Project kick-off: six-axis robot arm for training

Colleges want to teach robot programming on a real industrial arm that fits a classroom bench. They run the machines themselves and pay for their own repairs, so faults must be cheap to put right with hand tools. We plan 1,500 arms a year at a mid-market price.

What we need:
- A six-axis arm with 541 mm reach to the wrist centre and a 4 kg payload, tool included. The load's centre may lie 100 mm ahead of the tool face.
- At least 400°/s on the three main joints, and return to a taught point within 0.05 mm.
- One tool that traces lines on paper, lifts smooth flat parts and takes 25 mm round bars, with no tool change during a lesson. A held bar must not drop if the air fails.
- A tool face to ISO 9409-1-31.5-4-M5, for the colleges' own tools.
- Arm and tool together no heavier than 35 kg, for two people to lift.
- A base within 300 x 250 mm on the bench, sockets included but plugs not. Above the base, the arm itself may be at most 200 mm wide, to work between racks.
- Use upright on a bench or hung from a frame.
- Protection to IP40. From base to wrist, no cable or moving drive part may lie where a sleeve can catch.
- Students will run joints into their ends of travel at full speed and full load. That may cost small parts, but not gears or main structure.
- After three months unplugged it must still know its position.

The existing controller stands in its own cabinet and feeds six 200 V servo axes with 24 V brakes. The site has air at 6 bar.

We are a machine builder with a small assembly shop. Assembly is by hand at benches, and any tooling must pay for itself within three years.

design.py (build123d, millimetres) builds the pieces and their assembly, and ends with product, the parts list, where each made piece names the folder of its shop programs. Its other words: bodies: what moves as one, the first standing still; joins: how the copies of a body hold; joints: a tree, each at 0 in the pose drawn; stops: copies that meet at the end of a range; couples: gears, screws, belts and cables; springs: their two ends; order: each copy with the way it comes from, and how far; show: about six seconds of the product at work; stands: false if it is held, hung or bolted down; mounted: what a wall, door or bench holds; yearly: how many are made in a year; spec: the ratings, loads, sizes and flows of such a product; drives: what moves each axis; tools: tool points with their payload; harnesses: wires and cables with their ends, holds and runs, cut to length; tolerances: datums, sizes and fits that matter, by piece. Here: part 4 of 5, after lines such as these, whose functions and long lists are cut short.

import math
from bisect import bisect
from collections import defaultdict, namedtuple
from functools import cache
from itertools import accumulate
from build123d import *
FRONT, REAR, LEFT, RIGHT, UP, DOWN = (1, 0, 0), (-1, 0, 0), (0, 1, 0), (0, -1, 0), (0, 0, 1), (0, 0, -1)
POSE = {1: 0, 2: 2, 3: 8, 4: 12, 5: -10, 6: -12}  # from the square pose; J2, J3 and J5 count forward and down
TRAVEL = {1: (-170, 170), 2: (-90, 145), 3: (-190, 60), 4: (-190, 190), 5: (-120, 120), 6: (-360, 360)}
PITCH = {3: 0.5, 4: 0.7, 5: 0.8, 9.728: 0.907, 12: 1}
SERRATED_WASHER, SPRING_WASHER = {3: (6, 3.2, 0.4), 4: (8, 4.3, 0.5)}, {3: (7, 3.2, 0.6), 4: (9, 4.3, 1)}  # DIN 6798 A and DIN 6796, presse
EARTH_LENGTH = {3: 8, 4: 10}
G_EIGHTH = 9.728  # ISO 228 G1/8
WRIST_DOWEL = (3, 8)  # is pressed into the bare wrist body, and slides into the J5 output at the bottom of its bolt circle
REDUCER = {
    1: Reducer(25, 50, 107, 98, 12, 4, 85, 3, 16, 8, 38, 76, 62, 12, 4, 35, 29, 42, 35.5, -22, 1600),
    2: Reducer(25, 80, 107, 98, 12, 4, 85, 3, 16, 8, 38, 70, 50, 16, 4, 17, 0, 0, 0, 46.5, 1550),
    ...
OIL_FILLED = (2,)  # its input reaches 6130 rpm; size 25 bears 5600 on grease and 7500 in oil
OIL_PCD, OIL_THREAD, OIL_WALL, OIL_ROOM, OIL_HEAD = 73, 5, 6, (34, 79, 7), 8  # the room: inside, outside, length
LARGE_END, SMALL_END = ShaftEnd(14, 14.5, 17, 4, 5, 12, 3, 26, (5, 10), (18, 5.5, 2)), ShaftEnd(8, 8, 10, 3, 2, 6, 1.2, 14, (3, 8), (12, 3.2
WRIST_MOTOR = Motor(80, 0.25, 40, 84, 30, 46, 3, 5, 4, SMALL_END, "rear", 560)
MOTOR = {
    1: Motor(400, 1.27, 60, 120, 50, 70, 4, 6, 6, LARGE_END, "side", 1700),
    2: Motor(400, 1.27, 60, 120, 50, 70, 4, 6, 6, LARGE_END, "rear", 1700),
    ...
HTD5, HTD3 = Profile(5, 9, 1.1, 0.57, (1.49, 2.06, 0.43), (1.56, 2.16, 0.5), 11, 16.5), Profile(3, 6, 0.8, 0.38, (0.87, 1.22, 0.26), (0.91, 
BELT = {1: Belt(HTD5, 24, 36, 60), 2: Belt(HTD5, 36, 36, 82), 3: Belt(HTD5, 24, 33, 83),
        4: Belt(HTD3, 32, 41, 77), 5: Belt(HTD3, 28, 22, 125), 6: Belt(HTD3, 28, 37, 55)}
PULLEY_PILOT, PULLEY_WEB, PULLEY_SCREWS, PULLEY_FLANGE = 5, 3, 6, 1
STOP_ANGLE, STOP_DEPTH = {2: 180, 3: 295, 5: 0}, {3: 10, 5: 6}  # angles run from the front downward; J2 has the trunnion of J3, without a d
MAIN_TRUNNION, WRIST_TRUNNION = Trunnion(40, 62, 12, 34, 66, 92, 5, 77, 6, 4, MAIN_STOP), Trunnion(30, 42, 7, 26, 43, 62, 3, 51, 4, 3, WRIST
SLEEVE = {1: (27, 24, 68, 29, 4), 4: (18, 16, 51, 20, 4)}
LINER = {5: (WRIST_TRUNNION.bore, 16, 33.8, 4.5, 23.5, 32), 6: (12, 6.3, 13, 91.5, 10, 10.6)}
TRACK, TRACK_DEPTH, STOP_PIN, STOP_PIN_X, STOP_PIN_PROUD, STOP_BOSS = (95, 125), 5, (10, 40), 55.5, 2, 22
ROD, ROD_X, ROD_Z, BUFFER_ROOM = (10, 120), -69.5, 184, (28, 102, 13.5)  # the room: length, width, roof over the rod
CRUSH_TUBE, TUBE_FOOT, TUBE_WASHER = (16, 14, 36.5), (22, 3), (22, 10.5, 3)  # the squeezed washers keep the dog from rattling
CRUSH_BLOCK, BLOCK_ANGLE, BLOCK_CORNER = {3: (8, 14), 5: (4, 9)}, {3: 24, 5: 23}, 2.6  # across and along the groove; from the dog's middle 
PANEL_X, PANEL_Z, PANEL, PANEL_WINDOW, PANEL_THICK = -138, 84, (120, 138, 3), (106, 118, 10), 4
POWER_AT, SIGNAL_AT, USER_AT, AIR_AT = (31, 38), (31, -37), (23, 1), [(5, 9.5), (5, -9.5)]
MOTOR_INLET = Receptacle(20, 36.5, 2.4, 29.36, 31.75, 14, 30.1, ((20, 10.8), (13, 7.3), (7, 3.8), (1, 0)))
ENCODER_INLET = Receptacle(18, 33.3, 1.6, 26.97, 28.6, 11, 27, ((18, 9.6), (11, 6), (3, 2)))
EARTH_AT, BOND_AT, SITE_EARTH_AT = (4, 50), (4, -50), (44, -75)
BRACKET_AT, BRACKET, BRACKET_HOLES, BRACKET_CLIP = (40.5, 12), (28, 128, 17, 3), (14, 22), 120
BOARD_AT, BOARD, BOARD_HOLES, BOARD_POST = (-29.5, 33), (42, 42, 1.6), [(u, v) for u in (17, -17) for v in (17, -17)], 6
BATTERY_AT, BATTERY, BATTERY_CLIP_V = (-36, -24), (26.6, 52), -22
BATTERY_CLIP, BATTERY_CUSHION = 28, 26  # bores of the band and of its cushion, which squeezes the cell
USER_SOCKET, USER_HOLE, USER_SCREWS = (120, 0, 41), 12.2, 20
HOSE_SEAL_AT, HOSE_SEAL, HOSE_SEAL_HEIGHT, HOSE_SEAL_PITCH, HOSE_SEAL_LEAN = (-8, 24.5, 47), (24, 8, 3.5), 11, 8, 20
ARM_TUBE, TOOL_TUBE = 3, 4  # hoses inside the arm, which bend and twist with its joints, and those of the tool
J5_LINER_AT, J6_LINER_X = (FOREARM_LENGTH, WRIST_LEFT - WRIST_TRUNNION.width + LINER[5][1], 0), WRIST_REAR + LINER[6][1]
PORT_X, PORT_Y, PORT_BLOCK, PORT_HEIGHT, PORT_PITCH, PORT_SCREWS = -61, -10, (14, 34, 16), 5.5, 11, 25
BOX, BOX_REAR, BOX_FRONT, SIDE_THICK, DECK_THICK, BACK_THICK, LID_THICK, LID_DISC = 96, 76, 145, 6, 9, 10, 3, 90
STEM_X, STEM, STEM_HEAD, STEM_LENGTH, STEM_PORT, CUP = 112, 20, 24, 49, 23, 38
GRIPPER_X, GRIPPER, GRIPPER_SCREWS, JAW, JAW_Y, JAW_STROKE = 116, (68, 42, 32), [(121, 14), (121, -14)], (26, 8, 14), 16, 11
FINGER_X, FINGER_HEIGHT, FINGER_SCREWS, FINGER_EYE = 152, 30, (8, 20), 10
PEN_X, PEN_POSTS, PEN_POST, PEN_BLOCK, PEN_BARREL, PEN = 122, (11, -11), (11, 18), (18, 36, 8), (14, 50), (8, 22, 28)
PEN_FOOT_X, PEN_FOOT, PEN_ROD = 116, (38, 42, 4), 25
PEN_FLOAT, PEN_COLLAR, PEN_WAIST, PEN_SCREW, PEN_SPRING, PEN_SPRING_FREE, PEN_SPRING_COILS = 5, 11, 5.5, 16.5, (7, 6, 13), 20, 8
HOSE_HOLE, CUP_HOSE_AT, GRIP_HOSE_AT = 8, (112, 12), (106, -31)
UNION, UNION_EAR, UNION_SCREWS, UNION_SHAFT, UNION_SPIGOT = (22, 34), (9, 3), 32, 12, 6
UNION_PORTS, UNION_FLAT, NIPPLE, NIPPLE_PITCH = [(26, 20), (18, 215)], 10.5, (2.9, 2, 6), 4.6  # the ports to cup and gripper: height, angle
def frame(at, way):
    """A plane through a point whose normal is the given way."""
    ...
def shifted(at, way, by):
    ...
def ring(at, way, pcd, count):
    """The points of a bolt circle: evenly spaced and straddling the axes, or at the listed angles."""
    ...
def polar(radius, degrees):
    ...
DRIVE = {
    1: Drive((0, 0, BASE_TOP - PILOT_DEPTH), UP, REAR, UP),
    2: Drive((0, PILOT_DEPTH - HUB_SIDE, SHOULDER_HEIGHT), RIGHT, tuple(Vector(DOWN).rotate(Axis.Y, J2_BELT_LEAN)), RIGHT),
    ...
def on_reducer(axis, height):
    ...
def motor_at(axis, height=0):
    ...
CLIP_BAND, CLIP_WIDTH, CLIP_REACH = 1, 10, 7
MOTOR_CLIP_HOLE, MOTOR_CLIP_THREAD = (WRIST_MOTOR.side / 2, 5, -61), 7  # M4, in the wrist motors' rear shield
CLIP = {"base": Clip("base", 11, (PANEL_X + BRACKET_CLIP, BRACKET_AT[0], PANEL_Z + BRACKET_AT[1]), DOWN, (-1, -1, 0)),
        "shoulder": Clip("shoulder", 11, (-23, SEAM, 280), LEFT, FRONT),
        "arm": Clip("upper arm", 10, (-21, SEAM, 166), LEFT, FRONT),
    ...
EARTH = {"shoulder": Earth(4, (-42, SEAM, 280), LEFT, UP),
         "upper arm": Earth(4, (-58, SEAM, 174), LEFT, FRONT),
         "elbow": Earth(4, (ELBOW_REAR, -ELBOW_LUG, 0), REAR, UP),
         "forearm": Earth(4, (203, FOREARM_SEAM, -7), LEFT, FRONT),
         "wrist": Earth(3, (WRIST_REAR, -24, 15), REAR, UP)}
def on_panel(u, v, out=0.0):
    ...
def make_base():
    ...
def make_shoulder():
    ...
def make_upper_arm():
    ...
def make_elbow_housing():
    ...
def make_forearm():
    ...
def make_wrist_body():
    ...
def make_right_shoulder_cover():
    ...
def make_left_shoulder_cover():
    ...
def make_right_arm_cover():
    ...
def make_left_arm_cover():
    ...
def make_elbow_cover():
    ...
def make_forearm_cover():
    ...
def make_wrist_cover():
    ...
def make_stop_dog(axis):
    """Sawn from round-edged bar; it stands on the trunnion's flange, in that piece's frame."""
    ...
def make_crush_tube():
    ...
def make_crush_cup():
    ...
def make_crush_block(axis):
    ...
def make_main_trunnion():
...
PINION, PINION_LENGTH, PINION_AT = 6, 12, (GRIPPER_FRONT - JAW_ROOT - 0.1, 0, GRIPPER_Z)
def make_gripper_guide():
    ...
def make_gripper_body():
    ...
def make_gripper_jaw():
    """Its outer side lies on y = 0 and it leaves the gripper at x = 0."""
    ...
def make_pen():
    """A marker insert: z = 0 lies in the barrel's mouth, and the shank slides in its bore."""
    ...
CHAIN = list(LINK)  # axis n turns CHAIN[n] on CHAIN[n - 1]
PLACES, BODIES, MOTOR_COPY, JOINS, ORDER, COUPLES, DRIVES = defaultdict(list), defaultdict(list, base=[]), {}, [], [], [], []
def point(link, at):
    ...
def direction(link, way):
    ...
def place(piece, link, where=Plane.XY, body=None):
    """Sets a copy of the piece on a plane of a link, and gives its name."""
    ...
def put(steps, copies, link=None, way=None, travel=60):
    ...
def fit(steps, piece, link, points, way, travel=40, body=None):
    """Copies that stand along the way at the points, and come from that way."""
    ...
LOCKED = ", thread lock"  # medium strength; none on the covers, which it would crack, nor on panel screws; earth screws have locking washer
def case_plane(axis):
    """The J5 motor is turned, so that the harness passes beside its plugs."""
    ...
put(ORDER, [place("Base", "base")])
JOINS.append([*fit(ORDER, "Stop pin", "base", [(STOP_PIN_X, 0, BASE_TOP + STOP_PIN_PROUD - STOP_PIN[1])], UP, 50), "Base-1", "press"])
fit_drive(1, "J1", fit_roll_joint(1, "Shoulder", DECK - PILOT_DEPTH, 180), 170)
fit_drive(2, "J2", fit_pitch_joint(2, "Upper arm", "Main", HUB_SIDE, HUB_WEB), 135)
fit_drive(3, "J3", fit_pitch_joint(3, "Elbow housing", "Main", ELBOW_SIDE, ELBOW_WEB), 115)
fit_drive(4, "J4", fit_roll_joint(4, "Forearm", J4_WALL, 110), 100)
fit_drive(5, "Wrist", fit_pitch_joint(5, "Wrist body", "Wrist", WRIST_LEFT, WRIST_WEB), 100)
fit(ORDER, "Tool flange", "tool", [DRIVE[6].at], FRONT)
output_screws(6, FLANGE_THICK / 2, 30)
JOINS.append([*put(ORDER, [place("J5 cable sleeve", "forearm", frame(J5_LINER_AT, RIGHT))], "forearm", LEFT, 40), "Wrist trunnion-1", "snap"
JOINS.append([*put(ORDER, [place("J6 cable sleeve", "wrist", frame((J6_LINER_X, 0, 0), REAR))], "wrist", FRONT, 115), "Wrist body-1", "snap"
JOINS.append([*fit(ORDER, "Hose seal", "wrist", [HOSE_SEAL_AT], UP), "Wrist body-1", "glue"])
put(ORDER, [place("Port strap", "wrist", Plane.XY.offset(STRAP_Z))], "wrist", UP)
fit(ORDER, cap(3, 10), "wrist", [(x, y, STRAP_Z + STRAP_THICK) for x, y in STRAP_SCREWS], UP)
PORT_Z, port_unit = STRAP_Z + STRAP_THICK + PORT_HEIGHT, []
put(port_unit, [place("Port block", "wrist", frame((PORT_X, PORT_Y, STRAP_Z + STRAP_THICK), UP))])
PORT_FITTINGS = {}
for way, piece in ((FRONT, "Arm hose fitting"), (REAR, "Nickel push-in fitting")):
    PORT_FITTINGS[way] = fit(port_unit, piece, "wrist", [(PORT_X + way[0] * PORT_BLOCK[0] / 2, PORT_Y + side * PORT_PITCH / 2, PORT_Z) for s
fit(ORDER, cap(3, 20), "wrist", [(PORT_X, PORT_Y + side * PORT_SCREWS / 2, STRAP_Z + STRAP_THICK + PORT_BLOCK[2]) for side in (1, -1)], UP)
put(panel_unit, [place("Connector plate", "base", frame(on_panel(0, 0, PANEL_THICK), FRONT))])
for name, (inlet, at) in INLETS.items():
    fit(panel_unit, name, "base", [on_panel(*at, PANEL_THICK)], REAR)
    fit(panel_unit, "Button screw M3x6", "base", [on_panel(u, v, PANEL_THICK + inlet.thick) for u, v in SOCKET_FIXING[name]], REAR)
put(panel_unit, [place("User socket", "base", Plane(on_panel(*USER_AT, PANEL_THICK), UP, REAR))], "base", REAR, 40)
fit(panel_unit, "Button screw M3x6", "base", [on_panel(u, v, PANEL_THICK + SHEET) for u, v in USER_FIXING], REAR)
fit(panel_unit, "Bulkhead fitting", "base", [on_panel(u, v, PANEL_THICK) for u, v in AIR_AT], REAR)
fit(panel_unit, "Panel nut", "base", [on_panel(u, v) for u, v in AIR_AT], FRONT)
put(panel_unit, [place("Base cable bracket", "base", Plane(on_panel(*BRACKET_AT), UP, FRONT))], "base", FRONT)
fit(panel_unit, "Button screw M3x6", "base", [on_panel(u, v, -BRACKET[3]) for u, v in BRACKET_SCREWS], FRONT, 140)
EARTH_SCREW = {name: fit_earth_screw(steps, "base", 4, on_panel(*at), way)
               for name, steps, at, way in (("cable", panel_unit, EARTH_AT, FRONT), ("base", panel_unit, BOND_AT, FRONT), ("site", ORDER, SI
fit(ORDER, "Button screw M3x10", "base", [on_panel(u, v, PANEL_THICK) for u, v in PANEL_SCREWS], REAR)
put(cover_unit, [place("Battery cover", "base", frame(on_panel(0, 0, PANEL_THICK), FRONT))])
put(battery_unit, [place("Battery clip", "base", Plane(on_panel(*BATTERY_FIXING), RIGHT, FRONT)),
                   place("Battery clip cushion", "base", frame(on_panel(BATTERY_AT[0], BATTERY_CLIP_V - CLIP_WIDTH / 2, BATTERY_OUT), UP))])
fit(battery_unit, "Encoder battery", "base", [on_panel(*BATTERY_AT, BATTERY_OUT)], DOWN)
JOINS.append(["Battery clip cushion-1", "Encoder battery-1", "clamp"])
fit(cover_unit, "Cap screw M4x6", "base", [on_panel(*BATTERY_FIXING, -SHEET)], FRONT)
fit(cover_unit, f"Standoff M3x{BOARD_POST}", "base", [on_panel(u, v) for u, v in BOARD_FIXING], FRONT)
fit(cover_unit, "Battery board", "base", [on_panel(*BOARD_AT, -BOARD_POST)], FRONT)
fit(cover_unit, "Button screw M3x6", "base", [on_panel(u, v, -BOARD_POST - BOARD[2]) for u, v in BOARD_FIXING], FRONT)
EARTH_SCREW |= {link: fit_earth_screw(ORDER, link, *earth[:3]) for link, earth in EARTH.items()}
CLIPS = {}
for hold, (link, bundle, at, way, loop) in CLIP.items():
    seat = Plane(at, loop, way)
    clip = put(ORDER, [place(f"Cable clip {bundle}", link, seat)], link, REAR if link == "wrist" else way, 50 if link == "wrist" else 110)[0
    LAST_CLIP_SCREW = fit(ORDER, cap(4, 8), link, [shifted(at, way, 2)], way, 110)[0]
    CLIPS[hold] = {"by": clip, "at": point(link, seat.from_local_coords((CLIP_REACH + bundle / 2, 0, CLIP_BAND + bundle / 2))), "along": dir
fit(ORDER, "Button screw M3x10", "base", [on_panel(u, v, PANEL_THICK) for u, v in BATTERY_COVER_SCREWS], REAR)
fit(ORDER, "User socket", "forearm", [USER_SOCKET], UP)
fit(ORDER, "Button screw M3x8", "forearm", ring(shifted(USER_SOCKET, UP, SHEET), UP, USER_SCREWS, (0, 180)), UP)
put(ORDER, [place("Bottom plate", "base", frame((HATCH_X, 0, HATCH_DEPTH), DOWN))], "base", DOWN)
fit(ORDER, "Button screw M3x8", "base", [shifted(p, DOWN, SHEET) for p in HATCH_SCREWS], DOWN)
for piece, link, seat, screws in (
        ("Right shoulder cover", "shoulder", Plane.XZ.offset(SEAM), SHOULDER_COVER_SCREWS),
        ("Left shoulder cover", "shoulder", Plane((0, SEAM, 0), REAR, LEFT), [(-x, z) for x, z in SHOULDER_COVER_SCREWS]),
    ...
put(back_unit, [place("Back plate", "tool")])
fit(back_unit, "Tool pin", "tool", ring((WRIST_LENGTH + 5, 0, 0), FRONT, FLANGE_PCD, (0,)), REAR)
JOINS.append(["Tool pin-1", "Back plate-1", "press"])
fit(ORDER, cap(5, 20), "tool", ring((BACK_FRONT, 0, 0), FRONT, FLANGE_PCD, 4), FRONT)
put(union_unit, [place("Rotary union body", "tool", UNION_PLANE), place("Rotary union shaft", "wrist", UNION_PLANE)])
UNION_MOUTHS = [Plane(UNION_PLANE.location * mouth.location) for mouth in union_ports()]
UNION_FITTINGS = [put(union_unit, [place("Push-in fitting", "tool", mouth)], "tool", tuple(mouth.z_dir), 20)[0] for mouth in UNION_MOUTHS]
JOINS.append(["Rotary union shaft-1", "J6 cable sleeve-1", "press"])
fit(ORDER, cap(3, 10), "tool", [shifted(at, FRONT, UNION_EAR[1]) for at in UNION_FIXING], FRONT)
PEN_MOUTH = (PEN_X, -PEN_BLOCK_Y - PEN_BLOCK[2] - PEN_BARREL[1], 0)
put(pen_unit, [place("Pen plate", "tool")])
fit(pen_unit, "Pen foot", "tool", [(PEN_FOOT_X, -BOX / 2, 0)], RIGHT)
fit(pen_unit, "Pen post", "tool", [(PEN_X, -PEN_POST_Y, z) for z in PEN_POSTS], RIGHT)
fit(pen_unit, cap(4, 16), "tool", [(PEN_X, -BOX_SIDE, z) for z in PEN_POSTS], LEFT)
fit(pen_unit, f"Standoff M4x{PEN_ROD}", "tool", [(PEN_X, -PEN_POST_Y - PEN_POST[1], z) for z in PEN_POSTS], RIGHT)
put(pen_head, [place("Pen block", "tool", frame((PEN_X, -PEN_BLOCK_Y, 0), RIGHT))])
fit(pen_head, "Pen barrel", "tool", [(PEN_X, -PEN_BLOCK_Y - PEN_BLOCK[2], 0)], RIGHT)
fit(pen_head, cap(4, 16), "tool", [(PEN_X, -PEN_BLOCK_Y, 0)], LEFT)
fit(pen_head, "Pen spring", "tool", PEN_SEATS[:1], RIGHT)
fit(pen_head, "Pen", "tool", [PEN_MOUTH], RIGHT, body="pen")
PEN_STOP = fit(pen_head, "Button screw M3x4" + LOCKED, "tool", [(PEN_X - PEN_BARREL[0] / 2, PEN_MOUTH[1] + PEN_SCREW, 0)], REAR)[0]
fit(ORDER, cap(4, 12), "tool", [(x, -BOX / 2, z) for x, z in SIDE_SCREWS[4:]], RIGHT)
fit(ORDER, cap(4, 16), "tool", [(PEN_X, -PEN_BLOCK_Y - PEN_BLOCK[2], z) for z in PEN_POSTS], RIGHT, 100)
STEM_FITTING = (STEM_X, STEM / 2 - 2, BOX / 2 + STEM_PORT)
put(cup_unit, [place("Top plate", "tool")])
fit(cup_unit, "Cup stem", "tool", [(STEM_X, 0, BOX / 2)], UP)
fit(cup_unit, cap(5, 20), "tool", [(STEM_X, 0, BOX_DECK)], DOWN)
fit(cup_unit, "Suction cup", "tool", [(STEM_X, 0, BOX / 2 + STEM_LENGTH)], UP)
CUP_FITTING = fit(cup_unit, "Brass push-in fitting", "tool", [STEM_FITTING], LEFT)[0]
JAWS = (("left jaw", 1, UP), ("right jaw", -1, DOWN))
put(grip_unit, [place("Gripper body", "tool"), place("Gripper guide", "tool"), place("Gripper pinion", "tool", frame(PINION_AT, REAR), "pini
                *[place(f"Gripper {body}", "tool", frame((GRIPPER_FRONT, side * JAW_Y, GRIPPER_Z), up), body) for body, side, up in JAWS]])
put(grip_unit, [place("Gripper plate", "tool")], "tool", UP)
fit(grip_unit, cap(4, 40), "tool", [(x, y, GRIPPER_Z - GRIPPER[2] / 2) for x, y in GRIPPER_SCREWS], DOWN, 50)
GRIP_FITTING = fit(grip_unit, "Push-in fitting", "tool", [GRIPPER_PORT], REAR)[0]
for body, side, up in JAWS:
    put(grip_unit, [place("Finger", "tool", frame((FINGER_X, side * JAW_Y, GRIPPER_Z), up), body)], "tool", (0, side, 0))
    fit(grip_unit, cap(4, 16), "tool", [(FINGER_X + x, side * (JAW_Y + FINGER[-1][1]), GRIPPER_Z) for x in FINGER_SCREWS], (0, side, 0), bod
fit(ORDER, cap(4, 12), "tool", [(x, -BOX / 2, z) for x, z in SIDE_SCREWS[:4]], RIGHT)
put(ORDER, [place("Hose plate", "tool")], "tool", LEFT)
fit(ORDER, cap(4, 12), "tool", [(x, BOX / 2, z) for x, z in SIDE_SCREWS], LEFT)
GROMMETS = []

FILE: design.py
for plate, at, way in (("Hose plate-1", (CUP_HOSE_AT[0], BOX / 2, CUP_HOSE_AT[1]), LEFT), ("Gripper plate-1", (*GRIP_HOSE_AT, -BOX / 2), DOWN)):
    grommet = fit(ORDER, "Hose grommet", "tool", [at], way)[0]
    JOINS.append([grommet, plate, "snap"])
    GROMMETS.append({"by": grommet, "at": point("tool", shifted(at, way, -2)), "along": direction("tool", way)})
put(ORDER, [place("Front plate", "tool")], "tool", UP, 100)
fit(ORDER, "Button screw M3x8", "tool", LID_SCREWS, FRONT)

# ================================ Wiring and air ================================
# The controller stands in a cabinet of its own; its stop button opens the contactors ahead of the inverters and drops the brakes.
# Motors:   six inverter stages, 200 V three-phase, 2.6 / 2.6 / 1.5 / 1 / 0.9 / 0.9 A (three times that for seconds): motor socket pins 1 to 18.
# Earth:    pins 19 to 26. Six go to the motors and two to the connector plate,
#           from which a wire of 0.85 mm2 runs on to a screw on each link: under 0.05 ohm to the wrist.
# Brakes:   one 24 V output of 0.3 A to each axis: pins 27 to 38.
# Plugs:    the two channels of the stop circuit pass both plugs, from pins 39 and 40 to pins 31 and 32: with either plug off, the contactors stay open.
# Encoders: to each axis a screened pair for RS-485, whose drain wire the controller earths, and two wires for 5 V 0.1 A: encoder socket pins 1 to 30, five to an axis.
# Backup:   3.6 V, 70 uA to each encoder on two wires of its own, from the 8.5 Ah pack through a fuse on the battery board: over two years without mains.
# User:     ten wires of 24 V 0.5 A from the base to the forearm, insulated like the phases. Air line 1 carries vacuum to the cup, line 2 opens the gripper at 6 bar;
#           their valves and the ejector stand with the controller.
# Joints:   between the clips, wires, pairs and hoses lie loose and greased in their braid. The trunk makes a loop before J1 and before J4,
#           and then runs along the axis for the whole height of the base and the whole length of the elbow. At J5 each hose has a braid of its own.
PHASE = {1: ("AWG22", 2.6), 2: ("AWG22", 2.6), 3: ("AWG24", 1.5), 4: ("AWG26", 1), 5: ("AWG26", 0.9), 6: ("AWG26", 0.9)}
USER_COLOURS = ("brown", "red", "orange", "yellow", "green", "blue", "violet", "grey", "white", "black")
HOSE, ARM_HOSE = {"kind": f"black PU hose {TOOL_TUBE} mm", "d": TOOL_TUBE}, {"kind": f"black PU hose {ARM_TUBE}x2.1", "d": ARM_TUBE}
ENCODER_CABLE = {"kind": "1x2x0.05 screened robot cable", "d": 1.5}  # AWG30 in thin PFA, under a served screen


def end(link, on, by, at, out, row=None, **more):
    return {"on": on, "by": by, "at": point(link, at), "out": direction(link, out), **({"row": direction(link, row)} if row else {}), **more}


def contacts(name):
    """The solder cups on the back of a receptacle."""
    inlet, centre = INLETS[name]
    at = on_panel(*centre, PANEL_THICK - SOCKET_DEPTH)
    return end("base", f"{name}-1", "solder", at, FRONT, pins={str(k): point("base", frame(at, REAR).from_local_coords(p)) for k, p in enumerate(contact_spots(inlet), 1)})


def tie(link, on, at, along):
    return {"tie": on, "at": point(link, at), "along": direction(link, along)}


def led(link, *points):
    return [point(link, p) for p in points]


def coil(link, axis, start, end):
    """Points of a coil about the line from the link's origin along the axis; start and end are (radius, angle, distance along it)."""
    count = round(abs(end[1] - start[1]) / 45)
    rows = [[a + (b - a) * k / count for a, b in zip(start, end)] for k in range(count + 1)]
    return led(link, *(frame((0, 0, 0), axis).from_local_coords((*polar(radius, angle), along)) for radius, angle, along in rows))


def gripped(link, by, at, along):
    return {"by": by, "at": point(link, at), "along": direction(link, along)}


def sleeved(*via):
    return {"via": list(via), "cover": "braid"}


def port(number, way):
    side, length = (1, -1)[number - 1], FITTING_LENGTH if way == FRONT else SHORT_FITTING
    return end("wrist", PORT_FITTINGS[way][number - 1], "fitting", (PORT_X + way[0] * (PORT_BLOCK[0] / 2 + length), PORT_Y + side * PORT_PITCH / 2, PORT_Z), way)


ENDS = {"power": contacts("Motor socket"), "signal": contacts("Encoder socket"),
        "user in": end("base", "User socket-1", "JST SH 10", on_panel(*USER_AT, PANEL_THICK - USER_DEPTH), FRONT, UP),
        **{f"air {k}": end("base", f"Bulkhead fitting-{k}", "fitting", on_panel(*at, PANEL_THICK - BULKHEAD_DEPTH), FRONT) for k, at in enumerate(AIR_AT, 1)},
        "earth": end("base", EARTH_SCREW["cable"], "ring M4", on_panel(*EARTH_AT), DOWN, FRONT),
        "base bond": end("base", EARTH_SCREW["base"], "ring M4", on_panel(*BOND_AT), UP, FRONT)}
ENDS = {name: {**terminal, "after": EARTH_SCREW["base"]} for name, terminal in ENDS.items()}  # the connector plate is wired on the bench
ENDS["backup"] = {"board": "Battery board-1", "ref": "J3"}
ENDS |= {"user out": end("forearm", "User socket-2", "JST SH 10", shifted(USER_SOCKET, DOWN, USER_DEPTH), DOWN, LEFT), "port 1": port(1, FRONT), "port 2": port(2, FRONT)}
ENDS |= {f"{link} bond": end(link, EARTH_SCREW[link], f"ring M{screw}", at, out, way) for link, (screw, at, way, out) in EARTH.items()}
WIRES = [["PE", f"power.{pin}", "earth.1", "AWG20 green-yellow"] for pin in (25, 26)]
WIRES += [[f"STOP{k}", f"power.{38 + k}", f"signal.{30 + k}", "AWG24 flex PTFE 600 V orange", 0.1] for k in (1, 2)]
WIRES += [["PE", f"{link} bond.1", f"{onward} bond.1", "AWG18 flex PTFE 600 V green-yellow"] for link, onward in zip(CHAIN, EARTH)]
WIRES += [[f"USER{k}", f"user in.{k}", f"user out.{k}", f"AWG28 flex PTFE 600 V {colour}", 0.5] for k, colour in enumerate(USER_COLOURS, 1)]
CABLES = [{**ARM_HOSE, "from": f"air {number}", "to": f"port {number}"} for number in (1, 2)]
for axis, (gauge, amps) in PHASE.items():
    case = case_plane(axis)
    for name, housing, (mouth, *ways, owner) in zip("ME", ("Micro-Fit 2x3", "JST GH 7"), motor_sockets(MOTOR[axis])):
        ENDS[f"{name}{axis}"] = end(CHAIN[axis - 1], MOTOR_COPY[axis][owner], housing, case.from_local_coords(mouth), *(case.from_local_coords(way) - case.origin for way in ways))
    contacts_used = (3 * axis - 2, 3 * axis - 1, 3 * axis, 18 + axis, 25 + 2 * axis, 26 + 2 * axis)
    for pin, (net, colour, load) in enumerate(((f"U{axis}", "red", amps), (f"V{axis}", "white", amps), (f"W{axis}", "black", amps), ("PE", "green-yellow", 0),
                                               (f"BRAKE{axis}", "yellow", 0.3), (f"BRAKE{axis}_RETURN", "blue", 0.3)), 1):
        WIRES.append([net, f"power.{contacts_used[pin - 1]}", f"M{axis}.{pin}", f"{gauge if pin < 5 else 'AWG28'} flex PTFE 600 V {colour}", load])
    cores = ((f"SD{axis}_A", 3, "blue", 0.02), (f"SD{axis}_B", 4, "violet", 0.02), ("SCREEN", 7, "drain", 0))
    CABLES.append({**ENCODER_CABLE, "from": "signal", "to": f"E{axis}", "cores": [[net, str(5 * axis - 2 + k), str(pin), colour, load] for k, (net, pin, colour, load) in enumerate(cores)]})
    for net, source, pin, colour, load in (("+5V", f"signal.{5 * axis - 4}", 1, "red", 0.1), ("0V", f"signal.{5 * axis - 3}", 2, "black", 0.1),
                                           (f"BAT{axis}", f"backup.{2 * axis - 1}", 5, "orange", 0.001), ("GND", f"backup.{2 * axis}", 6, "brown", 0.001)):
        WIRES.append([net, source, f"E{axis}.{pin}", f"AWG28 flex PTFE 600 V {colour}", load])
for name in ("M5", "M6"):  # their housings go on after the wires have passed J4 and the side of the J6 motor
    ENDS[name]["fitted_in_place"] = True

SEALS = {f"seal {k}": gripped("wrist", "Hose seal-1", shifted(shifted(HOSE_SEAL_AT, UP, HOSE_SEAL_HEIGHT / 2), way, HOSE_SEAL_PITCH / 2), tuple(Vector(UP).rotate(Axis.Y, -HOSE_SEAL_LEAN)))
         for k, way in ((1, REAR), (2, FRONT))}
NIPPLES = [end("wrist", "Rotary union shaft-1", "fitting", (J6_LINER_X + LINER[6][3] - UNION_SPIGOT - NIPPLE[2], side * NIPPLE_PITCH / 2, 0), REAR, after=UNION_FITTINGS[1]) for side in (1, -1)]
OUTLETS = [end("tool", fitting, "fitting", mouth.offset(FITTING_LENGTH).origin, mouth.z_dir) for fitting, mouth in zip(UNION_FITTINGS, UNION_MOUTHS)]

HARNESSES = [
    {"name": "Arm", "after": LAST_CLIP_SCREW, "ends": ENDS, "wires": WIRES, "cables": CABLES,
     "holds": {"inlet": tie("base", "Base cable bracket-1", (-76, BRACKET_AT[0], PANEL_Z + BRACKET_AT[1] - CLIP["base"].bundle / 2), FRONT), **CLIPS, **SEALS},
     "runs": [["power", 80, *led("base", (-116, 33, 118), (-104, 39, 100)), "inlet"],
              ["signal", 85, *led("base", (-114, 34, 53), (-100, 40, 80)), "inlet"],
              ["user in", 60, *led("base", (-114, 30, 84)), "inlet"],
              ["power", 60, *led("base", (-120, 27, 116), (-119, 16, 103), (-130, 6, 108)), "earth"],
              ["base bond", 95, *led("base", (-130, 8, 58), (-118, 26, 68), (-104, 39, 82)), "inlet"],
              ["backup", 170, *led("base", (-110, -26, 118), (-109, -14, 80), (-110, -4, 48), (-110, 16, 56), (-108, 35, 78)), "inlet"],
              ["air 1", 80, *led("base", (-112, 14, 93), (-107, 34, 90)), "inlet"],
              ["air 2", 82, *led("base", (-112, 14, 76), (-107, 34, 84)), "inlet"],
              ["inlet", 105, *led("base", (-56, 47, 76), (-54, 52, 46), (-64, 53, 24)), "E1"],
              ["inlet", 75, *led("base", (-60, 44, 72), (-64, 51, 48)), "M1"],
              sleeved("inlet", 52, "base"),
              sleeved("base", 510, *coil("base", UP, (30, 75, 80), (34, -150, 52)), *led("base", (-18, 8, 62), (-3, 4, 88), (0, 0, 120), (0, 0, 150)), *led("shoulder", (0, 0, 200), (-1, 14, 229), (-4, 52, 244)), "shoulder"),
              ["shoulder", 95, *led("shoulder", (-20, 72, 300), (-38, 76, 282)), "M2"],
              ["shoulder", 150, *led("shoulder", (-14, 71, 299), (-30, 75, 305), (-43, 79, 287), (-36, 83, 255), (-43, 79, 226)), "E2"],
              ["shoulder", 60, *led("shoulder", (-18, 66, 300), (-34, 63, 303)), "shoulder bond"],
              sleeved("shoulder", 305, *led("shoulder", (-4, 64, 320)), *led("upper arm", (0, 40, 0), (-2, 8, 8), (-12, -3, 46), (-22, 20, 84), (-20, 50, 105), (-11, 68, 134)), "arm"),
              ["arm", 85, *led("upper arm", (-22, 72, 183), (-36, 70, 166)), "M3"],
              ["arm", 150, *led("upper arm", (-13, 72, 183), (-28, 75, 189), (-44, 77, 173), (-43, 76, 138), (-34, 64, 114)), "E3"],
              ["arm", 60, *led("upper arm", (-18, 65, 184), (-34, 63, 178)), "upper arm bond"],
              sleeved("arm", 235, *led("upper arm", (2, 71, 198), (5, 73, 236)), *led("elbow", (-1, 48, -26), (-14, 22, -27), (-40, 17, -23)), "elbow"),
              ["elbow", 85, *led("elbow", (-48, 10, 16), (-36, -4, 6), (-30, -2, -16)), "M4"],
              ["elbow", 115, *led("elbow", (-55, 10, 16), (-56, -8, 18), (-57, -19, 2), (-54, -8, -18)), "E4"],
              ["elbow", 70, *led("elbow", (-50, 6, 18), (-48, -20, 22)), "elbow bond"],
              sleeved("elbow", 342, *led("elbow", (-52, 12, 16), (-53, -4, 21), (-55, -19, 10), (-56, -17, -9), (-48, -4, -13), (-32, 1, -5), (-10, 1, 0), (34, 0, 0)), *led("forearm", (78, 0, 0), (98, 12, 4), (104, 36, 9), (126, 52, 12)), "cheek"),
              ["cheek", 146, *led("forearm", (184, 49, 12), (210, 50, 13), (223, 53, 0), (210, 53, -14), (190, 51, -14)), "forearm"],
              ["cheek", 76, *led("forearm", (190, 49, 8), (216, 48, 7), (226, 48, -1)), "forearm bond"],
              ["forearm", 39, *led("forearm", (148, 56, -9)), "M5"],
              ["forearm", 64, *led("forearm", (138, 57, -11), (123, 54, -4)), "E5"],
              sleeved("forearm", 185, *led("forearm", (128, 47, -14), (106, 36, -13), (100, 12, -18), (100, -16, -10), (102, -16, 16), (110, -6, 25)), "user out"),
              sleeved("cheek", 206, *led("forearm", (200, 55, 10), (236, 55, 11), (268, 55, 4)), *led("wrist", (-4, 38, 3), (-10, 24, 16), (-26, 23.7, 28)), "wrist"),
              ["wrist", 65, *led("wrist", (-68, 22, 36), (-80, 9, 44)), "M6"],
              ["wrist", 80, *led("wrist", (-66, 23, 33), (-78, 12, 41), (-80, 0, 36)), "E6"],
              ["wrist", 115, *led("wrist", (-66, 22, 31), (-70, 0, 33), (-64, -23, 34), (-40, -24, 35)), "wrist bond"],
              sleeved("cheek", 205, *led("forearm", (192, 55, 8), (212, 55, -3), (236, 55, -11), (268, 55, -7)), *led("wrist", (0, 38, -2), (-1, 24, 20)), "seal 1"),
              sleeved("cheek", 207, *led("forearm", (192, 58, 8), (212, 58, -3), (236, 58, -11), (268, 58, -7)), *led("wrist", (5, 38, 0), (6, 24, 20)), "seal 2"),
              ["seal 1", 62, *led("wrist", (-13, 23, 66), (-25, 8, 75)), "port 1"],
              ["seal 2", 76, *led("wrist", (-5, 23, 66), (-14, 6, 77), (-26, -12, 76)), "port 2"]]},
    {"name": "Battery lead", "after": "Battery board-1",
     "ends": {"pack": end("base", "Encoder battery-1", "lead", on_panel(BATTERY_AT[0], BATTERY_AT[1] + BATTERY[1] / 2, -24), UP, LEFT, pitch=2), "board": {"board": "Battery board-1", "ref": "J1"}},
     "runs": [["pack", 36, *led("base", (-110, -43, 100)), "board"]],
     "wires": [["PACK1", "pack.1", "board.1", "AWG26 red", 0.001], ["GND", "pack.2", "board.2", "AWG26 black", 0.001]]},
    *[{"name": f"Feed hose {number}", "after": "@rotary union", "cables": [{**HOSE, "from": "port", "to": "union"}], "ends": {"port": port(number, REAR), "union": NIPPLES[number - 1]},
       "runs": [["port", 222, *led("wrist", (-95, top, 56), (-91, 2.5 * y, 14), (-70, 1.5 * y, 0), (-30, y, 0), (20, y, 0)), "union"]]} for number, top, y in ((1, -2, 2.4), (2, -13, -2.4))],
    {"name": "Cup hose", "after": "Hose grommet-2", "holds": {"cup side": GROMMETS[0]}, "cables": [{**HOSE, "from": "union", "to": "cup"}],
     "ends": {"union": OUTLETS[0], "cup": end("tool", CUP_FITTING, "fitting", shifted(STEM_FITTING, LEFT, FITTING_LENGTH), LEFT)},
     "runs": [["union", 22, "cup side", 196, *led("tool", (112, 95, 16), (112, 121, 41), (112, 100, 64), (112, 60, 71)), "cup"]]},
    {"name": "Gripper hose", "after": "Hose grommet-2", "holds": {"gripper side": GROMMETS[1]}, "cables": [{**HOSE, "from": "union", "to": "gripper"}],
     "ends": {"union": OUTLETS[1], "gripper": end("tool", GRIP_FITTING, "fitting", shifted(GRIPPER_PORT, REAR, FITTING_LENGTH), REAR)},
     "runs": [["union", 36, "gripper side", 114, *led("tool", (92, -31, -66), (66, -24, -68), (53, -5, -69)), "gripper"]]},
]


# ================================ Parts list ================================

def thread(d, start, end, male=False):
    return {"male": male, "d": d, "pitch": PITCH[d], "from": list(start), "to": list(end)}


def end_thread(shaft, tip):
    return thread(shaft.screw[0], (0, 0, tip), (0, 0, tip - shaft.screw[1]))


def made(name, material, finish):
    return {name: {"folder": name.lower().replace(" ", "_"), "material": material, "finish": finish}}


def bought(name, sold_as, material, finish, grams, threads=(), **more):
    return {name: {"bought": sold_as, "material": material, "finish": finish, "grams": grams, **({"threads": list(threads)} if threads else {}), **more}}


GREY, WHITE, WHITE_PLASTIC = "#58595e paint", "#f1f0ee paint", "#f1f0ee plastic"
PIECES = made("Base", "aluminium A356", "#46454b paint") | made("Battery board", "FR4", "green plastic") | made("Tool flange", "stainless steel 303", "stainless steel")
for names, material, finish in (
        (("Shoulder", "Upper arm"), "aluminium A356", GREY),
        (("Elbow housing", "Forearm", "Wrist body"), "aluminium A356", WHITE),
        (("Right shoulder cover", "Left shoulder cover", "Right arm cover", "Left arm cover", "Elbow cover", "Forearm cover", "Wrist cover"), "PC-ABS", WHITE_PLASTIC),
        (("Bottom plate", "Connector plate", "Battery cover", "Base cable bracket", "Port strap"), "mild steel S235", "zinc steel"),
        ([f"J{axis} motor plate" for axis in MOTOR], "aluminium 6061-T6", "aluminium"),
        ([f"J{axis} cable sleeve" for axis in SLEEVE | LINER], "acetal (POM)", "white plastic"),
        (["Main trunnion", "Wrist trunnion", *(f"J{axis} stop dog" for axis in STOP_DEPTH)], "steel C45", "blackened steel"),
        (["J1 stop dog"], "alloy steel 42CrMo4", "blackened steel"),
        (["J1 crush tube"], "aluminium 6063-T6", "aluminium"),
        (["J2 crush cup"], "aluminium 6063-T6", GREY),
        ([f"J{axis} crush block" for axis in CRUSH_BLOCK], "aluminium 1050-H14", "aluminium"),
        (["Pen spring"], "spring steel", "bright steel"),
        ([f"Ring pulley {BELT[axis].driven}T" for axis, unit in REDUCER.items() if unit.bore], "aluminium 7075-T6", "aluminium"),
        (("Back plate", "Top plate", "Gripper plate", "Pen plate", "Hose plate", "Front plate", "Pen foot", "Pen block", "Cup stem", "Finger"), "aluminium 6061-T6", "aluminium"),
        (("Port block", "Pen post", "Pen barrel"), "aluminium 6061-T6", "black paint")):
    for name in names:
        PIECES |= made(name, material, finish)

for axis, unit in REDUCER.items():
    sold_as = f"strain wave reducer, high-torque short {'hollow ' * bool(unit.bore)}unit {unit.size}, {unit.ratio} to 1, with crossed roller bearing and seals{', oil filled, 7500 rpm, with fill, level and drain ports' * (axis in OIL_FILLED)}"
    inward = UP if unit.tip < 0 else DOWN
    PIECES |= bought(f"J{axis} reducer housing", sold_as, "alloy steel", "grey steel", round(0.66 * unit.grams), [thread(OIL_THREAD, p, shifted(p, DOWN, OIL_WALL)) for p in oil_ports(axis)])
    PIECES |= bought(f"J{axis} reducer output", sold_as, "bearing steel", "bright steel", round(0.24 * unit.grams),
                     [thread(unit.out_screw, p, shifted(p, UP, output_thread_depth(unit))) for p in ring((0, 0, 0), UP, unit.out_pcd, unit.out_count)])
    PIECES |= bought(f"J{axis} reducer input", sold_as, "alloy steel", "bright steel", round((0.1 if unit.bore else 0.04) * unit.grams),
                     [thread(3, p, shifted(p, inward, HUB_THREAD)) for p in ring((0, 0, unit.tip), UP, unit.hub_pcd, PULLEY_SCREWS)] if unit.bore else [end_thread(MOTOR[axis].end, unit.tip)])
    belt = BELT[axis]
    length = belt.teeth * belt.profile.pitch
    PIECES |= bought(f"J{axis} belt", f"timing belt HTD {belt.profile.pitch}M, {belt.profile.width} wide, endless, {length} long, {belt.teeth} teeth", "rubber", "black rubber",
                     round(length * belt.profile.width * belt.profile.pitch / 1350, 1), flexible=True)
for name, motor in (("J1", MOTOR[1]), ("J2", MOTOR[2]), ("J3", MOTOR[3]), ("J4", MOTOR[4]), ("Wrist", WRIST_MOTOR)):
    sold_as = f"AC servo motor {motor.watts} W, 200 V, {motor.torque} N m, 6500 rpm, flange {motor.side}, with 24 V brake of {motor.torque} N m and 17 bit absolute encoder, keyed shaft, {motor.outlet} sockets"
    for section, material, finish in zip(MOTOR_SECTIONS, ("steel", "steel", "PBT"), ("black paint", "grey steel", "black plastic")):
        PIECES |= bought(f"{name} {section}", sold_as, material, finish, round(MOTOR_SECTIONS[section][2] * motor.grams),
                         [thread(4, MOTOR_CLIP_HOLE, shifted(MOTOR_CLIP_HOLE, REAR, MOTOR_CLIP_THREAD))] * ((motor, section) == (WRIST_MOTOR, "brake")))
    PIECES |= bought(f"{name} rotor", sold_as, "steel", "bright steel", round(0.17 * motor.grams), [end_thread(motor.end, motor.end.at + motor.end.length)])
for name, teeth, profile, shaft, grams in (("Pulley", 24, HTD5, LARGE_END, 38), ("Pulley", 36, HTD5, LARGE_END, 86), ("Plain pulley", 36, HTD5, LARGE_END, 68),
                                           ("Pulley", 32, HTD3, SMALL_END, 16), ("Pulley", 28, HTD3, SMALL_END, 12), ("Plain pulley", 22, HTD3, SMALL_END, 5)):
    sold_as = f"timing pulley HTD {profile.pitch}M, {teeth} teeth, {profile.width} mm belt, {'flanged' if name == 'Pulley' else 'no flanges'}, bore {shaft.d} H7 with keyway and counterbore"
    PIECES |= bought(f"{name} {profile.pitch}M {teeth}T", sold_as, "aluminium 6061", "aluminium", grams)
for shaft, key_grams, washer_grams in ((LARGE_END, 2.1, 3.6), (SMALL_END, 0.2, 0.8)):
    PIECES |= bought(f"Key {shaft.key}x{shaft.key_length}", f"parallel key DIN6885 A {shaft.key} x {shaft.key} x {shaft.key_length}, steel C45", "steel", "bright steel", key_grams)
    PIECES |= bought(f"End washer M{shaft.screw[0]}", "large plain washer {1} x {0} x {2}".format(*shaft.washer), "steel", "zinc steel", washer_grams)
for size, sold_as, grams in (("Main", "sealed ball bearing 61908-2RS, 40 x 62 x 12, 10 kN", 56), ("Wrist", "sealed ball bearing 61806-2RS, 30 x 42 x 7, 2.9 kN", 13)):
    for part in ("inner", "outer"):
        PIECES |= bought(f"{size} bearing {part} ring", sold_as, "bearing steel", "bright steel", grams)
for d, length in ((4, PEN_ROD), (3, BOARD_POST)):
    PIECES |= bought(f"Standoff M{d}x{length}", f"hexagon standoff M{d} x {length}, male and female", "steel", "zinc steel", round(d * d * length / 50, 1),
                     [thread(d, (0, 0, 0), (0, 0, -STUD[d]), True), thread(d, (0, 0, length), (0, 0, max(1, length - 10)))])
for name in PLACES:
    for prefix, standard, finish in (("Cap screw", "ISO4762", "blackened steel"), ("Button screw", "ISO7380", "stainless steel"), ("Washer", "ISO7089", "zinc steel")):
        if name.startswith(prefix):
            PIECES[name] = {"bought": standard + name.removeprefix(prefix).removesuffix(LOCKED), "finish": finish}
PIECES["Tool pin"] = {"bought": "ISO2338 5x10"}
for d, length in EARTH_LENGTH.items():
    PIECES[f"Earth screw M{d}"] = {"bought": f"ISO4762 M{d}x{length}", "finish": "zinc steel"}
    PIECES |= bought(f"Serrated washer M{d}", "serrated lock washer DIN 6798 A, {1} x {0} x {2}".format(*SERRATED_WASHER[d]), "spring steel", "zinc steel", d / 40)
    PIECES |= bought(f"Spring washer M{d}", "conical spring washer DIN 6796, {1} x {0} x {2}".format(*SPRING_WASHER[d]), "spring steel", "zinc steel", round(d ** 3 / 175, 2))
for name, (d, length) in (("Stop pin", STOP_PIN), ("Buffer rod", ROD), ("Wrist dowel", WRIST_DOWEL)):
    PIECES |= bought(name, f"hardened dowel pin DIN 6325, {d} m6 x {length}, 60 HRC", "bearing steel", "bright steel", round(d * d * length / 162, 1))
for name, sold_as in (("Oil plug", "screw plug"), ("Oil breather", "gearbox breather plug with oil-tight membrane")):
    PIECES |= bought(name, f"{sold_as}, M{OIL_THREAD}, hexagon socket, captive NBR sealing ring", "brass", "nickel", 2, [thread(OIL_THREAD, (0, 0, 0), (0, 0, 1 - OIL_WALL), True)])
PIECES |= bought("Buffer washer", "urethane washer {} x {} x {}, 90 Shore A".format(*TUBE_WASHER), "rubber", "red rubber", 1)
for clip in CLIP.values():
    PIECES |= bought(f"Cable clip {clip.bundle}", f"cushioned P-clip {clip.bundle} mm, M4", "steel", "zinc steel", 2 + clip.bundle / 4)
for name, material, finish, grams in (("Battery clip", "steel", "zinc steel", 9), ("Battery clip cushion", "rubber EPDM", "black rubber", 1)):
    PIECES |= bought(name, f"cushioned P-clip {BATTERY_CUSHION} mm, M4", material, finish, grams)
for name, (inlet, _) in INLETS.items():
    count = len(contact_spots(inlet))
    PIECES |= bought(name, f"circular bayonet receptacle MIL-DTL-26482, MS3112E{inlet.shell}-{count}P, {count} pins with solder cups, 600 V 7.5 A", "aluminium", "nickel", count)
PIECES |= bought("User socket", "push-pull panel socket, 10 contacts, two-hole flange, header on its back", "brass", "black chrome", 9)
PIECES |= bought("Hose grommet", f"rubber grommet, hole {HOSE_HOLE}, bore 4", "rubber NBR", "black rubber", 0.4)

PIECES |= bought("Hose seal", f"two-hole sealing insert for {ARM_TUBE} mm tube, {HOSE_SEAL[0]} x {HOSE_SEAL[1]}", "rubber NBR", "black rubber", 2)
UNION_SOLD_AS = "miniature pneumatic rotary union, two passages, vacuum to 10 bar, 200 rpm, 0.05 N m, M5 ports and nipples for 4 mm tube"
PIECES |= bought("Rotary union body", UNION_SOLD_AS, "aluminium", "aluminium", 28, [thread(5, tuple(mouth.origin), tuple(mouth.offset(-4.5).origin)) for mouth in union_ports()])
PIECES |= bought("Rotary union shaft", UNION_SOLD_AS, "stainless steel", "stainless steel", 45)
PIECES |= bought("Bulkhead fitting", f"push-in bulkhead union, {TOOL_TUBE} to {ARM_TUBE} mm tube, M12 x 1, 10 bar", "brass", "nickel", 14, [thread(12, (0, 0, 0), (0, 0, -BULKHEAD_DEPTH), True)])
PIECES |= bought("Panel nut", "panel nut M12 x 1", "brass", "nickel", 2, [thread(12, (0, 0, 0), (0, 0, 3))])
for name, tube, finish in (("Push-in fitting", TOOL_TUBE, "black plastic"), ("Nickel push-in fitting", TOOL_TUBE, "nickel"), ("Brass push-in fitting", TOOL_TUBE, "brass"),
                           ("Arm hose fitting", ARM_TUBE, "black plastic")):
    PIECES |= bought(name, f"push-in pneumatic fitting M5, {tube} mm tube, straight, round body in {finish}, 10 bar", "brass", finish, 4, [thread(5, (0, 0, 0), (0, 0, -4), True)])
PIECES |= bought("Encoder battery", "encoder backup pack, primary cell ER26500 3.6 V 8.5 Ah, sleeved, with leads", "steel", "black plastic", 55)
PIECES |= bought("Suction cup", f"bellows suction cup {CUP} mm, 1.5 folds, NBR, G1/8 male, 40 N", "rubber NBR", "black rubber", 18, [thread(G_EIGHTH, (0, 0, 0), (0, 0, -7), True)])
PIECES |= bought("Pen", f"marker insert, waisted shank {PEN[0]}", "PP", "white plastic", 4)
GRIPPER_SOLD_AS = f"rack and pinion parallel gripper, pneumatic cylinder of bore 25, stroke {2 * JAW_STROKE}, spring closed, opened by 6 bar"  # it keeps its work when the air fails
PIECES |= bought("Gripper body", GRIPPER_SOLD_AS, "aluminium", "#8d8a82 paint", 150, [thread(5, GRIPPER_PORT, shifted(GRIPPER_PORT, FRONT, 6))])
PIECES |= bought("Gripper guide", GRIPPER_SOLD_AS, "steel", "grey steel", 110)
PIECES |= bought("Gripper pinion", GRIPPER_SOLD_AS, "steel", "blackened steel", 3)
for body, _, _ in JAWS:
    PIECES |= bought(f"Gripper {body}", GRIPPER_SOLD_AS, "steel", "blackened steel", 30, [thread(4, (FINGER_X - GRIPPER_FRONT + x, 0, 0), (FINGER_X - GRIPPER_FRONT + x, -JAW[1], 0)) for x in FINGER_SCREWS])

JOINTS = []
for axis, way in zip(POSE, (UP, LEFT, LEFT, FRONT, LEFT, FRONT)):
    link = CHAIN[axis - 1]
    hinge = {"type": "hinge", "on": link, "axis": direction(link, way)}
    centre = shifted(DRIVE[axis].at, RIGHT, DRIVE[axis].at[1])
    JOINTS += [{"name": f"J{axis}", "moves": CHAIN[axis], "at": point(link, centre), "range": [end - POSE[axis] for end in TRAVEL[axis]], **hinge},
               {"name": f"J{axis} input", "moves": f"J{axis} input", "at": point(link, on_reducer(axis, REDUCER[axis].seat)), **hinge},
               {"name": f"J{axis} rotor", "moves": f"J{axis} rotor", "at": point(link, motor_at(axis)), **hinge}]
for name, (body, side, _) in zip(("grip", "grip follower"), JAWS):
    JOINTS.append({"name": name, "type": "slide", "on": "tool", "moves": body, "at": point("tool", (GRIPPER_FRONT, side * JAW_Y, GRIPPER_Z)), "axis": direction("tool", (0, -side, 0)), "range": [-JAW_STROKE, 0]})
JOINTS.append({"name": "grip pinion", "type": "hinge", "on": "tool", "moves": "pinion", "at": point("tool", PINION_AT), "axis": direction("tool", FRONT)})
JOINTS.append({"name": "pen", "type": "slide", "on": "tool", "moves": "pen", "at": point("tool", PEN_MOUTH), "axis": direction("tool", LEFT), "range": [0, PEN_FLOAT]})
COUPLES += [{"follows": "grip pinion", "drive": "grip", "ratio": math.degrees(2 / PINION), "between": ["Gripper pinion-1", "Gripper left jaw-1"], "unit": True},
            {"follows": "grip follower", "drive": "grip pinion", "ratio": math.radians(PINION / 2), "between": ["Gripper right jaw-1", "Gripper pinion-1"], "unit": True}]
DRIVES.append({"joint": "grip", "by": ["Gripper body-1", "Gripper left jaw-1"], "rated": 120, "peak": 140, "speed": 100})

if __name__ == "__main__":
    assembly = Compound(children=[
        *[at * make_base() for at in PLACES["Base"]],  # Base
        *[at * make_shoulder() for at in PLACES["Shoulder"]],  # Shoulder
        *[at * make_cable_sleeve(1) for at in PLACES["J1 cable sleeve"]],  # J1 cable sleeve
        *[at * make_ring_pulley(1) for at in PLACES["Ring pulley 36T"]],  # Ring pulley 36T
        *[at * make_j1_dog() for at in PLACES["J1 stop dog"]],  # J1 stop dog
        *[at * make_motor_plate(1) for at in PLACES["J1 motor plate"]],  # J1 motor plate
        *[at * make_upper_arm() for at in PLACES["Upper arm"]],  # Upper arm
        *[at * make_main_trunnion() for at in PLACES["Main trunnion"]],  # Main trunnion
        *[at * make_motor_plate(2) for at in PLACES["J2 motor plate"]],  # J2 motor plate
        *[at * make_elbow_housing() for at in PLACES["Elbow housing"]],  # Elbow housing
        *[at * make_ring_pulley(3) for at in PLACES["Ring pulley 33T"]],  # Ring pulley 33T
        *[at * make_motor_plate(3) for at in PLACES["J3 motor plate"]],  # J3 motor plate
        *[at * make_forearm() for at in PLACES["Forearm"]],  # Forearm
        *[at * make_cable_sleeve(4) for at in PLACES["J4 cable sleeve"]],  # J4 cable sleeve
        *[at * make_ring_pulley(4) for at in PLACES["Ring pulley 41T"]],  # Ring pulley 41T
        *[at * make_motor_plate(4) for at in PLACES["J4 motor plate"]],  # J4 motor plate
        *[at * make_crush_tube() for at in PLACES["J1 crush tube"]],  # J1 crush tube
        *[at * make_crush_cup() for at in PLACES["J2 crush cup"]],  # J2 crush cup
        *[at * make_crush_block(3) for at in PLACES["J3 crush block"]],  # J3 crush block
        *[at * make_crush_block(5) for at in PLACES["J5 crush block"]],  # J5 crush block
        *[at * make_stop_dog(3) for at in PLACES["J3 stop dog"]],  # J3 stop dog
        *[at * make_stop_dog(5) for at in PLACES["J5 stop dog"]],  # J5 stop dog
        *[at * make_wrist_body() for at in PLACES["Wrist body"]],  # Wrist body
        *[at * make_ring_pulley(6) for at in PLACES["Ring pulley 37T"]],  # Ring pulley 37T
        *[at * make_j6_plate() for at in PLACES["J6 motor plate"]],  # J6 motor plate
        *[at * make_wrist_trunnion() for at in PLACES["Wrist trunnion"]],  # Wrist trunnion
        *[at * make_motor_plate(5) for at in PLACES["J5 motor plate"]],  # J5 motor plate
        *[at * make_tool_flange() for at in PLACES["Tool flange"]],  # Tool flange
        *[at * make_liner(5) for at in PLACES["J5 cable sleeve"]],  # J5 cable sleeve
        *[at * make_liner(6) for at in PLACES["J6 cable sleeve"]],  # J6 cable sleeve
        *[at * make_port_strap() for at in PLACES["Port strap"]],  # Port strap
        *[at * make_port_block() for at in PLACES["Port block"]],  # Port block
        *[at * make_connector_plate() for at in PLACES["Connector plate"]],  # Connector plate
        *[at * make_battery_cover() for at in PLACES["Battery cover"]],  # Battery cover
        *[at * make_cable_bracket() for at in PLACES["Base cable bracket"]],  # Base cable bracket
        *[at * make_battery_board() for at in PLACES["Battery board"]],  # Battery board
        *[at * make_bottom_plate() for at in PLACES["Bottom plate"]],  # Bottom plate
        *[at * make_right_shoulder_cover() for at in PLACES["Right shoulder cover"]],  # Right shoulder cover
        *[at * make_left_shoulder_cover() for at in PLACES["Left shoulder cover"]],  # Left shoulder cover
        *[at * make_right_arm_cover() for at in PLACES["Right arm cover"]],  # Right arm cover
        *[at * make_left_arm_cover() for at in PLACES["Left arm cover"]],  # Left arm cover
        *[at * make_elbow_cover() for at in PLACES["Elbow cover"]],  # Elbow cover
        *[at * make_forearm_cover() for at in PLACES["Forearm cover"]],  # Forearm cover
        *[at * make_wrist_cover() for at in PLACES["Wrist cover"]],  # Wrist cover
        *[at * make_back_plate() for at in PLACES["Back plate"]],  # Back plate
        *[at * make_pen_plate() for at in PLACES["Pen plate"]],  # Pen plate
        *[at * make_pen_foot() for at in PLACES["Pen foot"]],  # Pen foot
        *[at * make_pen_post() for at in PLACES["Pen post"]],  # Pen post
        *[at * make_tube(*PEN_SPRING) for at in PLACES["Pen spring"]],  # Pen spring
        *[at * make_pen_block() for at in PLACES["Pen block"]],  # Pen block
        *[at * make_pen_barrel() for at in PLACES["Pen barrel"]],  # Pen barrel
        *[at * make_top_plate() for at in PLACES["Top plate"]],  # Top plate
        *[at * make_cup_stem() for at in PLACES["Cup stem"]],  # Cup stem
        *[at * make_gripper_plate() for at in PLACES["Gripper plate"]],  # Gripper plate
        *[at * make_finger() for at in PLACES["Finger"]],  # Finger
        *[at * make_hose_plate() for at in PLACES["Hose plate"]],  # Hose plate
        *[at * make_front_plate() for at in PLACES["Front plate"]],  # Front plate
        *[at * make_tube(*TUBE_WASHER) for at in PLACES["Buffer washer"]],  # Buffer washer
        *[at * make_tube(ROD[0], 0, ROD[1]) for at in PLACES["Buffer rod"]],  # Buffer rod
        *[at * make_reducer_housing(1) for at in PLACES["J1 reducer housing"]],  # J1 reducer housing
        *[at * make_reducer_output(1) for at in PLACES["J1 reducer output"]],  # J1 reducer output
        *[at * make_reducer_input(1) for at in PLACES["J1 reducer input"]],  # J1 reducer input
        *[at * make_tube(STOP_PIN[0], 0, STOP_PIN[1]) for at in PLACES["Stop pin"]],  # Stop pin
        *[at * make_standoff(4, PEN_ROD) for at in PLACES["Standoff M4x25"]],  # Standoff M4x25
        *[at * make_motor_section(MOTOR[1], "servo motor") for at in PLACES["J1 servo motor"]],  # J1 servo motor
        *[at * make_motor_section(MOTOR[1], "brake") for at in PLACES["J1 brake"]],  # J1 brake
        *[at * make_motor_section(MOTOR[1], "encoder") for at in PLACES["J1 encoder"]],  # J1 encoder
        *[at * make_rotor(MOTOR[1]) for at in PLACES["J1 rotor"]],  # J1 rotor
        *[at * make_keyed_pulley(24, HTD5, LARGE_END) for at in PLACES["Pulley 5M 24T"]],  # Pulley 5M 24T
        *[at * make_belt(1) for at in PLACES["J1 belt"]],  # J1 belt
        *[at * make_reducer_housing(2) for at in PLACES["J2 reducer housing"]],  # J2 reducer housing
        *[at * make_reducer_output(2) for at in PLACES["J2 reducer output"]],  # J2 reducer output
        *[at * make_reducer_input(2) for at in PLACES["J2 reducer input"]],  # J2 reducer input
        *[at * make_oil_plug() for at in PLACES["Oil plug"]],  # Oil plug
        *[at * make_oil_plug(True) for at in PLACES["Oil breather"]],  # Oil breather
        *[at * make_outer_ring(MAIN_TRUNNION) for at in PLACES["Main bearing outer ring"]],  # Main bearing outer ring
        *[at * make_inner_ring(MAIN_TRUNNION) for at in PLACES["Main bearing inner ring"]],  # Main bearing inner ring
        *[at * make_keyed_pulley(36, HTD5, LARGE_END, False) for at in PLACES["Plain pulley 5M 36T"]],  # Plain pulley 5M 36T
        *[at * make_key(LARGE_END) for at in PLACES["Key 5x12"]],  # Key 5x12
        *[at * make_tube(*LARGE_END.washer) for at in PLACES["End washer M5"]],  # End washer M5
        *[at * make_motor_section(MOTOR[2], "servo motor") for at in PLACES["J2 servo motor"]],  # J2 servo motor
        *[at * make_motor_section(MOTOR[2], "brake") for at in PLACES["J2 brake"]],  # J2 brake
        *[at * make_motor_section(MOTOR[2], "encoder") for at in PLACES["J2 encoder"]],  # J2 encoder
        *[at * make_rotor(MOTOR[2]) for at in PLACES["J2 rotor"]],  # J2 rotor
        *[at * make_keyed_pulley(36, HTD5, LARGE_END) for at in PLACES["Pulley 5M 36T"]],  # Pulley 5M 36T
        *[at * make_belt(2) for at in PLACES["J2 belt"]],  # J2 belt
        *[at * make_reducer_housing(3) for at in PLACES["J3 reducer housing"]],  # J3 reducer housing
        *[at * make_reducer_output(3) for at in PLACES["J3 reducer output"]],  # J3 reducer output
        *[at * make_reducer_input(3) for at in PLACES["J3 reducer input"]],  # J3 reducer input
        *[at * make_motor_section(MOTOR[3], "servo motor") for at in PLACES["J3 servo motor"]],  # J3 servo motor
        *[at * make_motor_section(MOTOR[3], "brake") for at in PLACES["J3 brake"]],  # J3 brake
        *[at * make_motor_section(MOTOR[3], "encoder") for at in PLACES["J3 encoder"]],  # J3 encoder
        *[at * make_rotor(MOTOR[3]) for at in PLACES["J3 rotor"]],  # J3 rotor
        *[at * make_belt(3) for at in PLACES["J3 belt"]],  # J3 belt
        *[at * make_reducer_housing(4) for at in PLACES["J4 reducer housing"]],  # J4 reducer housing
        *[at * make_reducer_output(4) for at in PLACES["J4 reducer output"]],  # J4 reducer output
        *[at * make_reducer_input(4) for at in PLACES["J4 reducer input"]],  # J4 reducer input
        *[at * make_motor_section(MOTOR[4], "servo motor") for at in PLACES["J4 servo motor"]],  # J4 servo motor
        *[at * make_motor_section(MOTOR[4], "brake") for at in PLACES["J4 brake"]],  # J4 brake
        *[at * make_motor_section(MOTOR[4], "encoder") for at in PLACES["J4 encoder"]],  # J4 encoder
        *[at * make_rotor(MOTOR[4]) for at in PLACES["J4 rotor"]],  # J4 rotor
        *[at * make_keyed_pulley(32, HTD3, SMALL_END) for at in PLACES["Pulley 3M 32T"]],  # Pulley 3M 32T
        *[at * make_belt(4) for at in PLACES["J4 belt"]],  # J4 belt
        *[at * make_reducer_housing(6) for at in PLACES["J6 reducer housing"]],  # J6 reducer housing
        *[at * make_reducer_output(6) for at in PLACES["J6 reducer output"]],  # J6 reducer output
        *[at * make_reducer_input(6) for at in PLACES["J6 reducer input"]],  # J6 reducer input
        *[at * make_motor_section(WRIST_MOTOR, "servo motor") for at in PLACES["Wrist servo motor"]],  # Wrist servo motor
        *[at * make_motor_section(WRIST_MOTOR, "brake") for at in PLACES["Wrist brake"]],  # Wrist brake
        *[at * make_motor_section(WRIST_MOTOR, "encoder") for at in PLACES["Wrist encoder"]],  # Wrist encoder
        *[at * make_rotor(WRIST_MOTOR) for at in PLACES["Wrist rotor"]],  # Wrist rotor
        *[at * make_keyed_pulley(28, HTD3, SMALL_END) for at in PLACES["Pulley 3M 28T"]],  # Pulley 3M 28T
        *[at * make_belt(6) for at in PLACES["J6 belt"]],  # J6 belt
        *[at * make_reducer_housing(5) for at in PLACES["J5 reducer housing"]],  # J5 reducer housing
        *[at * make_reducer_output(5) for at in PLACES["J5 reducer output"]],  # J5 reducer output
        *[at * make_reducer_input(5) for at in PLACES["J5 reducer input"]],  # J5 reducer input
        *[at * make_keyed_pulley(22, HTD3, SMALL_END, False) for at in PLACES["Plain pulley 3M 22T"]],  # Plain pulley 3M 22T
        *[at * make_key(SMALL_END) for at in PLACES["Key 2x6"]],  # Key 2x6
        *[at * make_tube(*SMALL_END.washer) for at in PLACES["End washer M3"]],  # End washer M3
        *[at * make_outer_ring(WRIST_TRUNNION) for at in PLACES["Wrist bearing outer ring"]],  # Wrist bearing outer ring
        *[at * make_inner_ring(WRIST_TRUNNION) for at in PLACES["Wrist bearing inner ring"]],  # Wrist bearing inner ring
        *[at * make_tube(WRIST_DOWEL[0], 0, WRIST_DOWEL[1]) for at in PLACES["Wrist dowel"]],  # Wrist dowel
        *[at * make_belt(5) for at in PLACES["J5 belt"]],  # J5 belt
        *[at * make_hose_seal() for at in PLACES["Hose seal"]],  # Hose seal
        *[at * make_union_body() for at in PLACES["Rotary union body"]],  # Rotary union body
        *[at * make_union_shaft() for at in PLACES["Rotary union shaft"]],  # Rotary union shaft
        *[at * make_push_in_fitting() for at in PLACES["Push-in fitting"]],  # Push-in fitting
        *[at * make_push_in_fitting(ARM_TUBE) for at in PLACES["Arm hose fitting"]],  # Arm hose fitting
        *[at * make_push_in_fitting(TOOL_TUBE, SHORT_FITTING) for at in PLACES["Nickel push-in fitting"]],  # Nickel push-in fitting
        *[at * make_push_in_fitting() for at in PLACES["Brass push-in fitting"]],  # Brass push-in fitting
        *[at * make_base_socket(MOTOR_INLET) for at in PLACES["Motor socket"]],  # Motor socket
        *[at * make_base_socket(ENCODER_INLET) for at in PLACES["Encoder socket"]],  # Encoder socket
        *[at * make_user_socket() for at in PLACES["User socket"]],  # User socket
        *[at * make_bulkhead_fitting() for at in PLACES["Bulkhead fitting"]],  # Bulkhead fitting
        *[at * make_panel_nut() for at in PLACES["Panel nut"]],  # Panel nut
        *[at * make_cable_clip(BATTERY_CLIP) for at in PLACES["Battery clip"]],  # Battery clip
        *[at * make_tube(BATTERY_CLIP, BATTERY_CUSHION, CLIP_WIDTH) for at in PLACES["Battery clip cushion"]],  # Battery clip cushion
        *[at * make_encoder_battery() for at in PLACES["Encoder battery"]],  # Encoder battery
        *[at * make_standoff(3, 6) for at in PLACES["Standoff M3x6"]],  # Standoff M3x6
        *[at * make_cable_clip(11) for at in PLACES["Cable clip 11"]],  # Cable clip 11
        *[at * make_cable_clip(10) for at in PLACES["Cable clip 10"]],  # Cable clip 10
        *[at * make_cable_clip(9) for at in PLACES["Cable clip 9"]],  # Cable clip 9
        *[at * make_cable_clip(5) for at in PLACES["Cable clip 5"]],  # Cable clip 5
        *[at * make_pen() for at in PLACES["Pen"]],  # Pen
        *[at * make_suction_cup() for at in PLACES["Suction cup"]],  # Suction cup
        *[at * make_gripper_body() for at in PLACES["Gripper body"]],  # Gripper body
        *[at * make_gripper_guide() for at in PLACES["Gripper guide"]],  # Gripper guide
        *[at * make_tube(PINION, 0, PINION_LENGTH) for at in PLACES["Gripper pinion"]],  # Gripper pinion
        *[at * make_gripper_jaw() for at in PLACES["Gripper left jaw"]],  # Gripper left jaw
        *[at * make_gripper_jaw() for at in PLACES["Gripper right jaw"]],  # Gripper right jaw
        *[at * make_hose_grommet() for at in PLACES["Hose grommet"]],  # Hose grommet
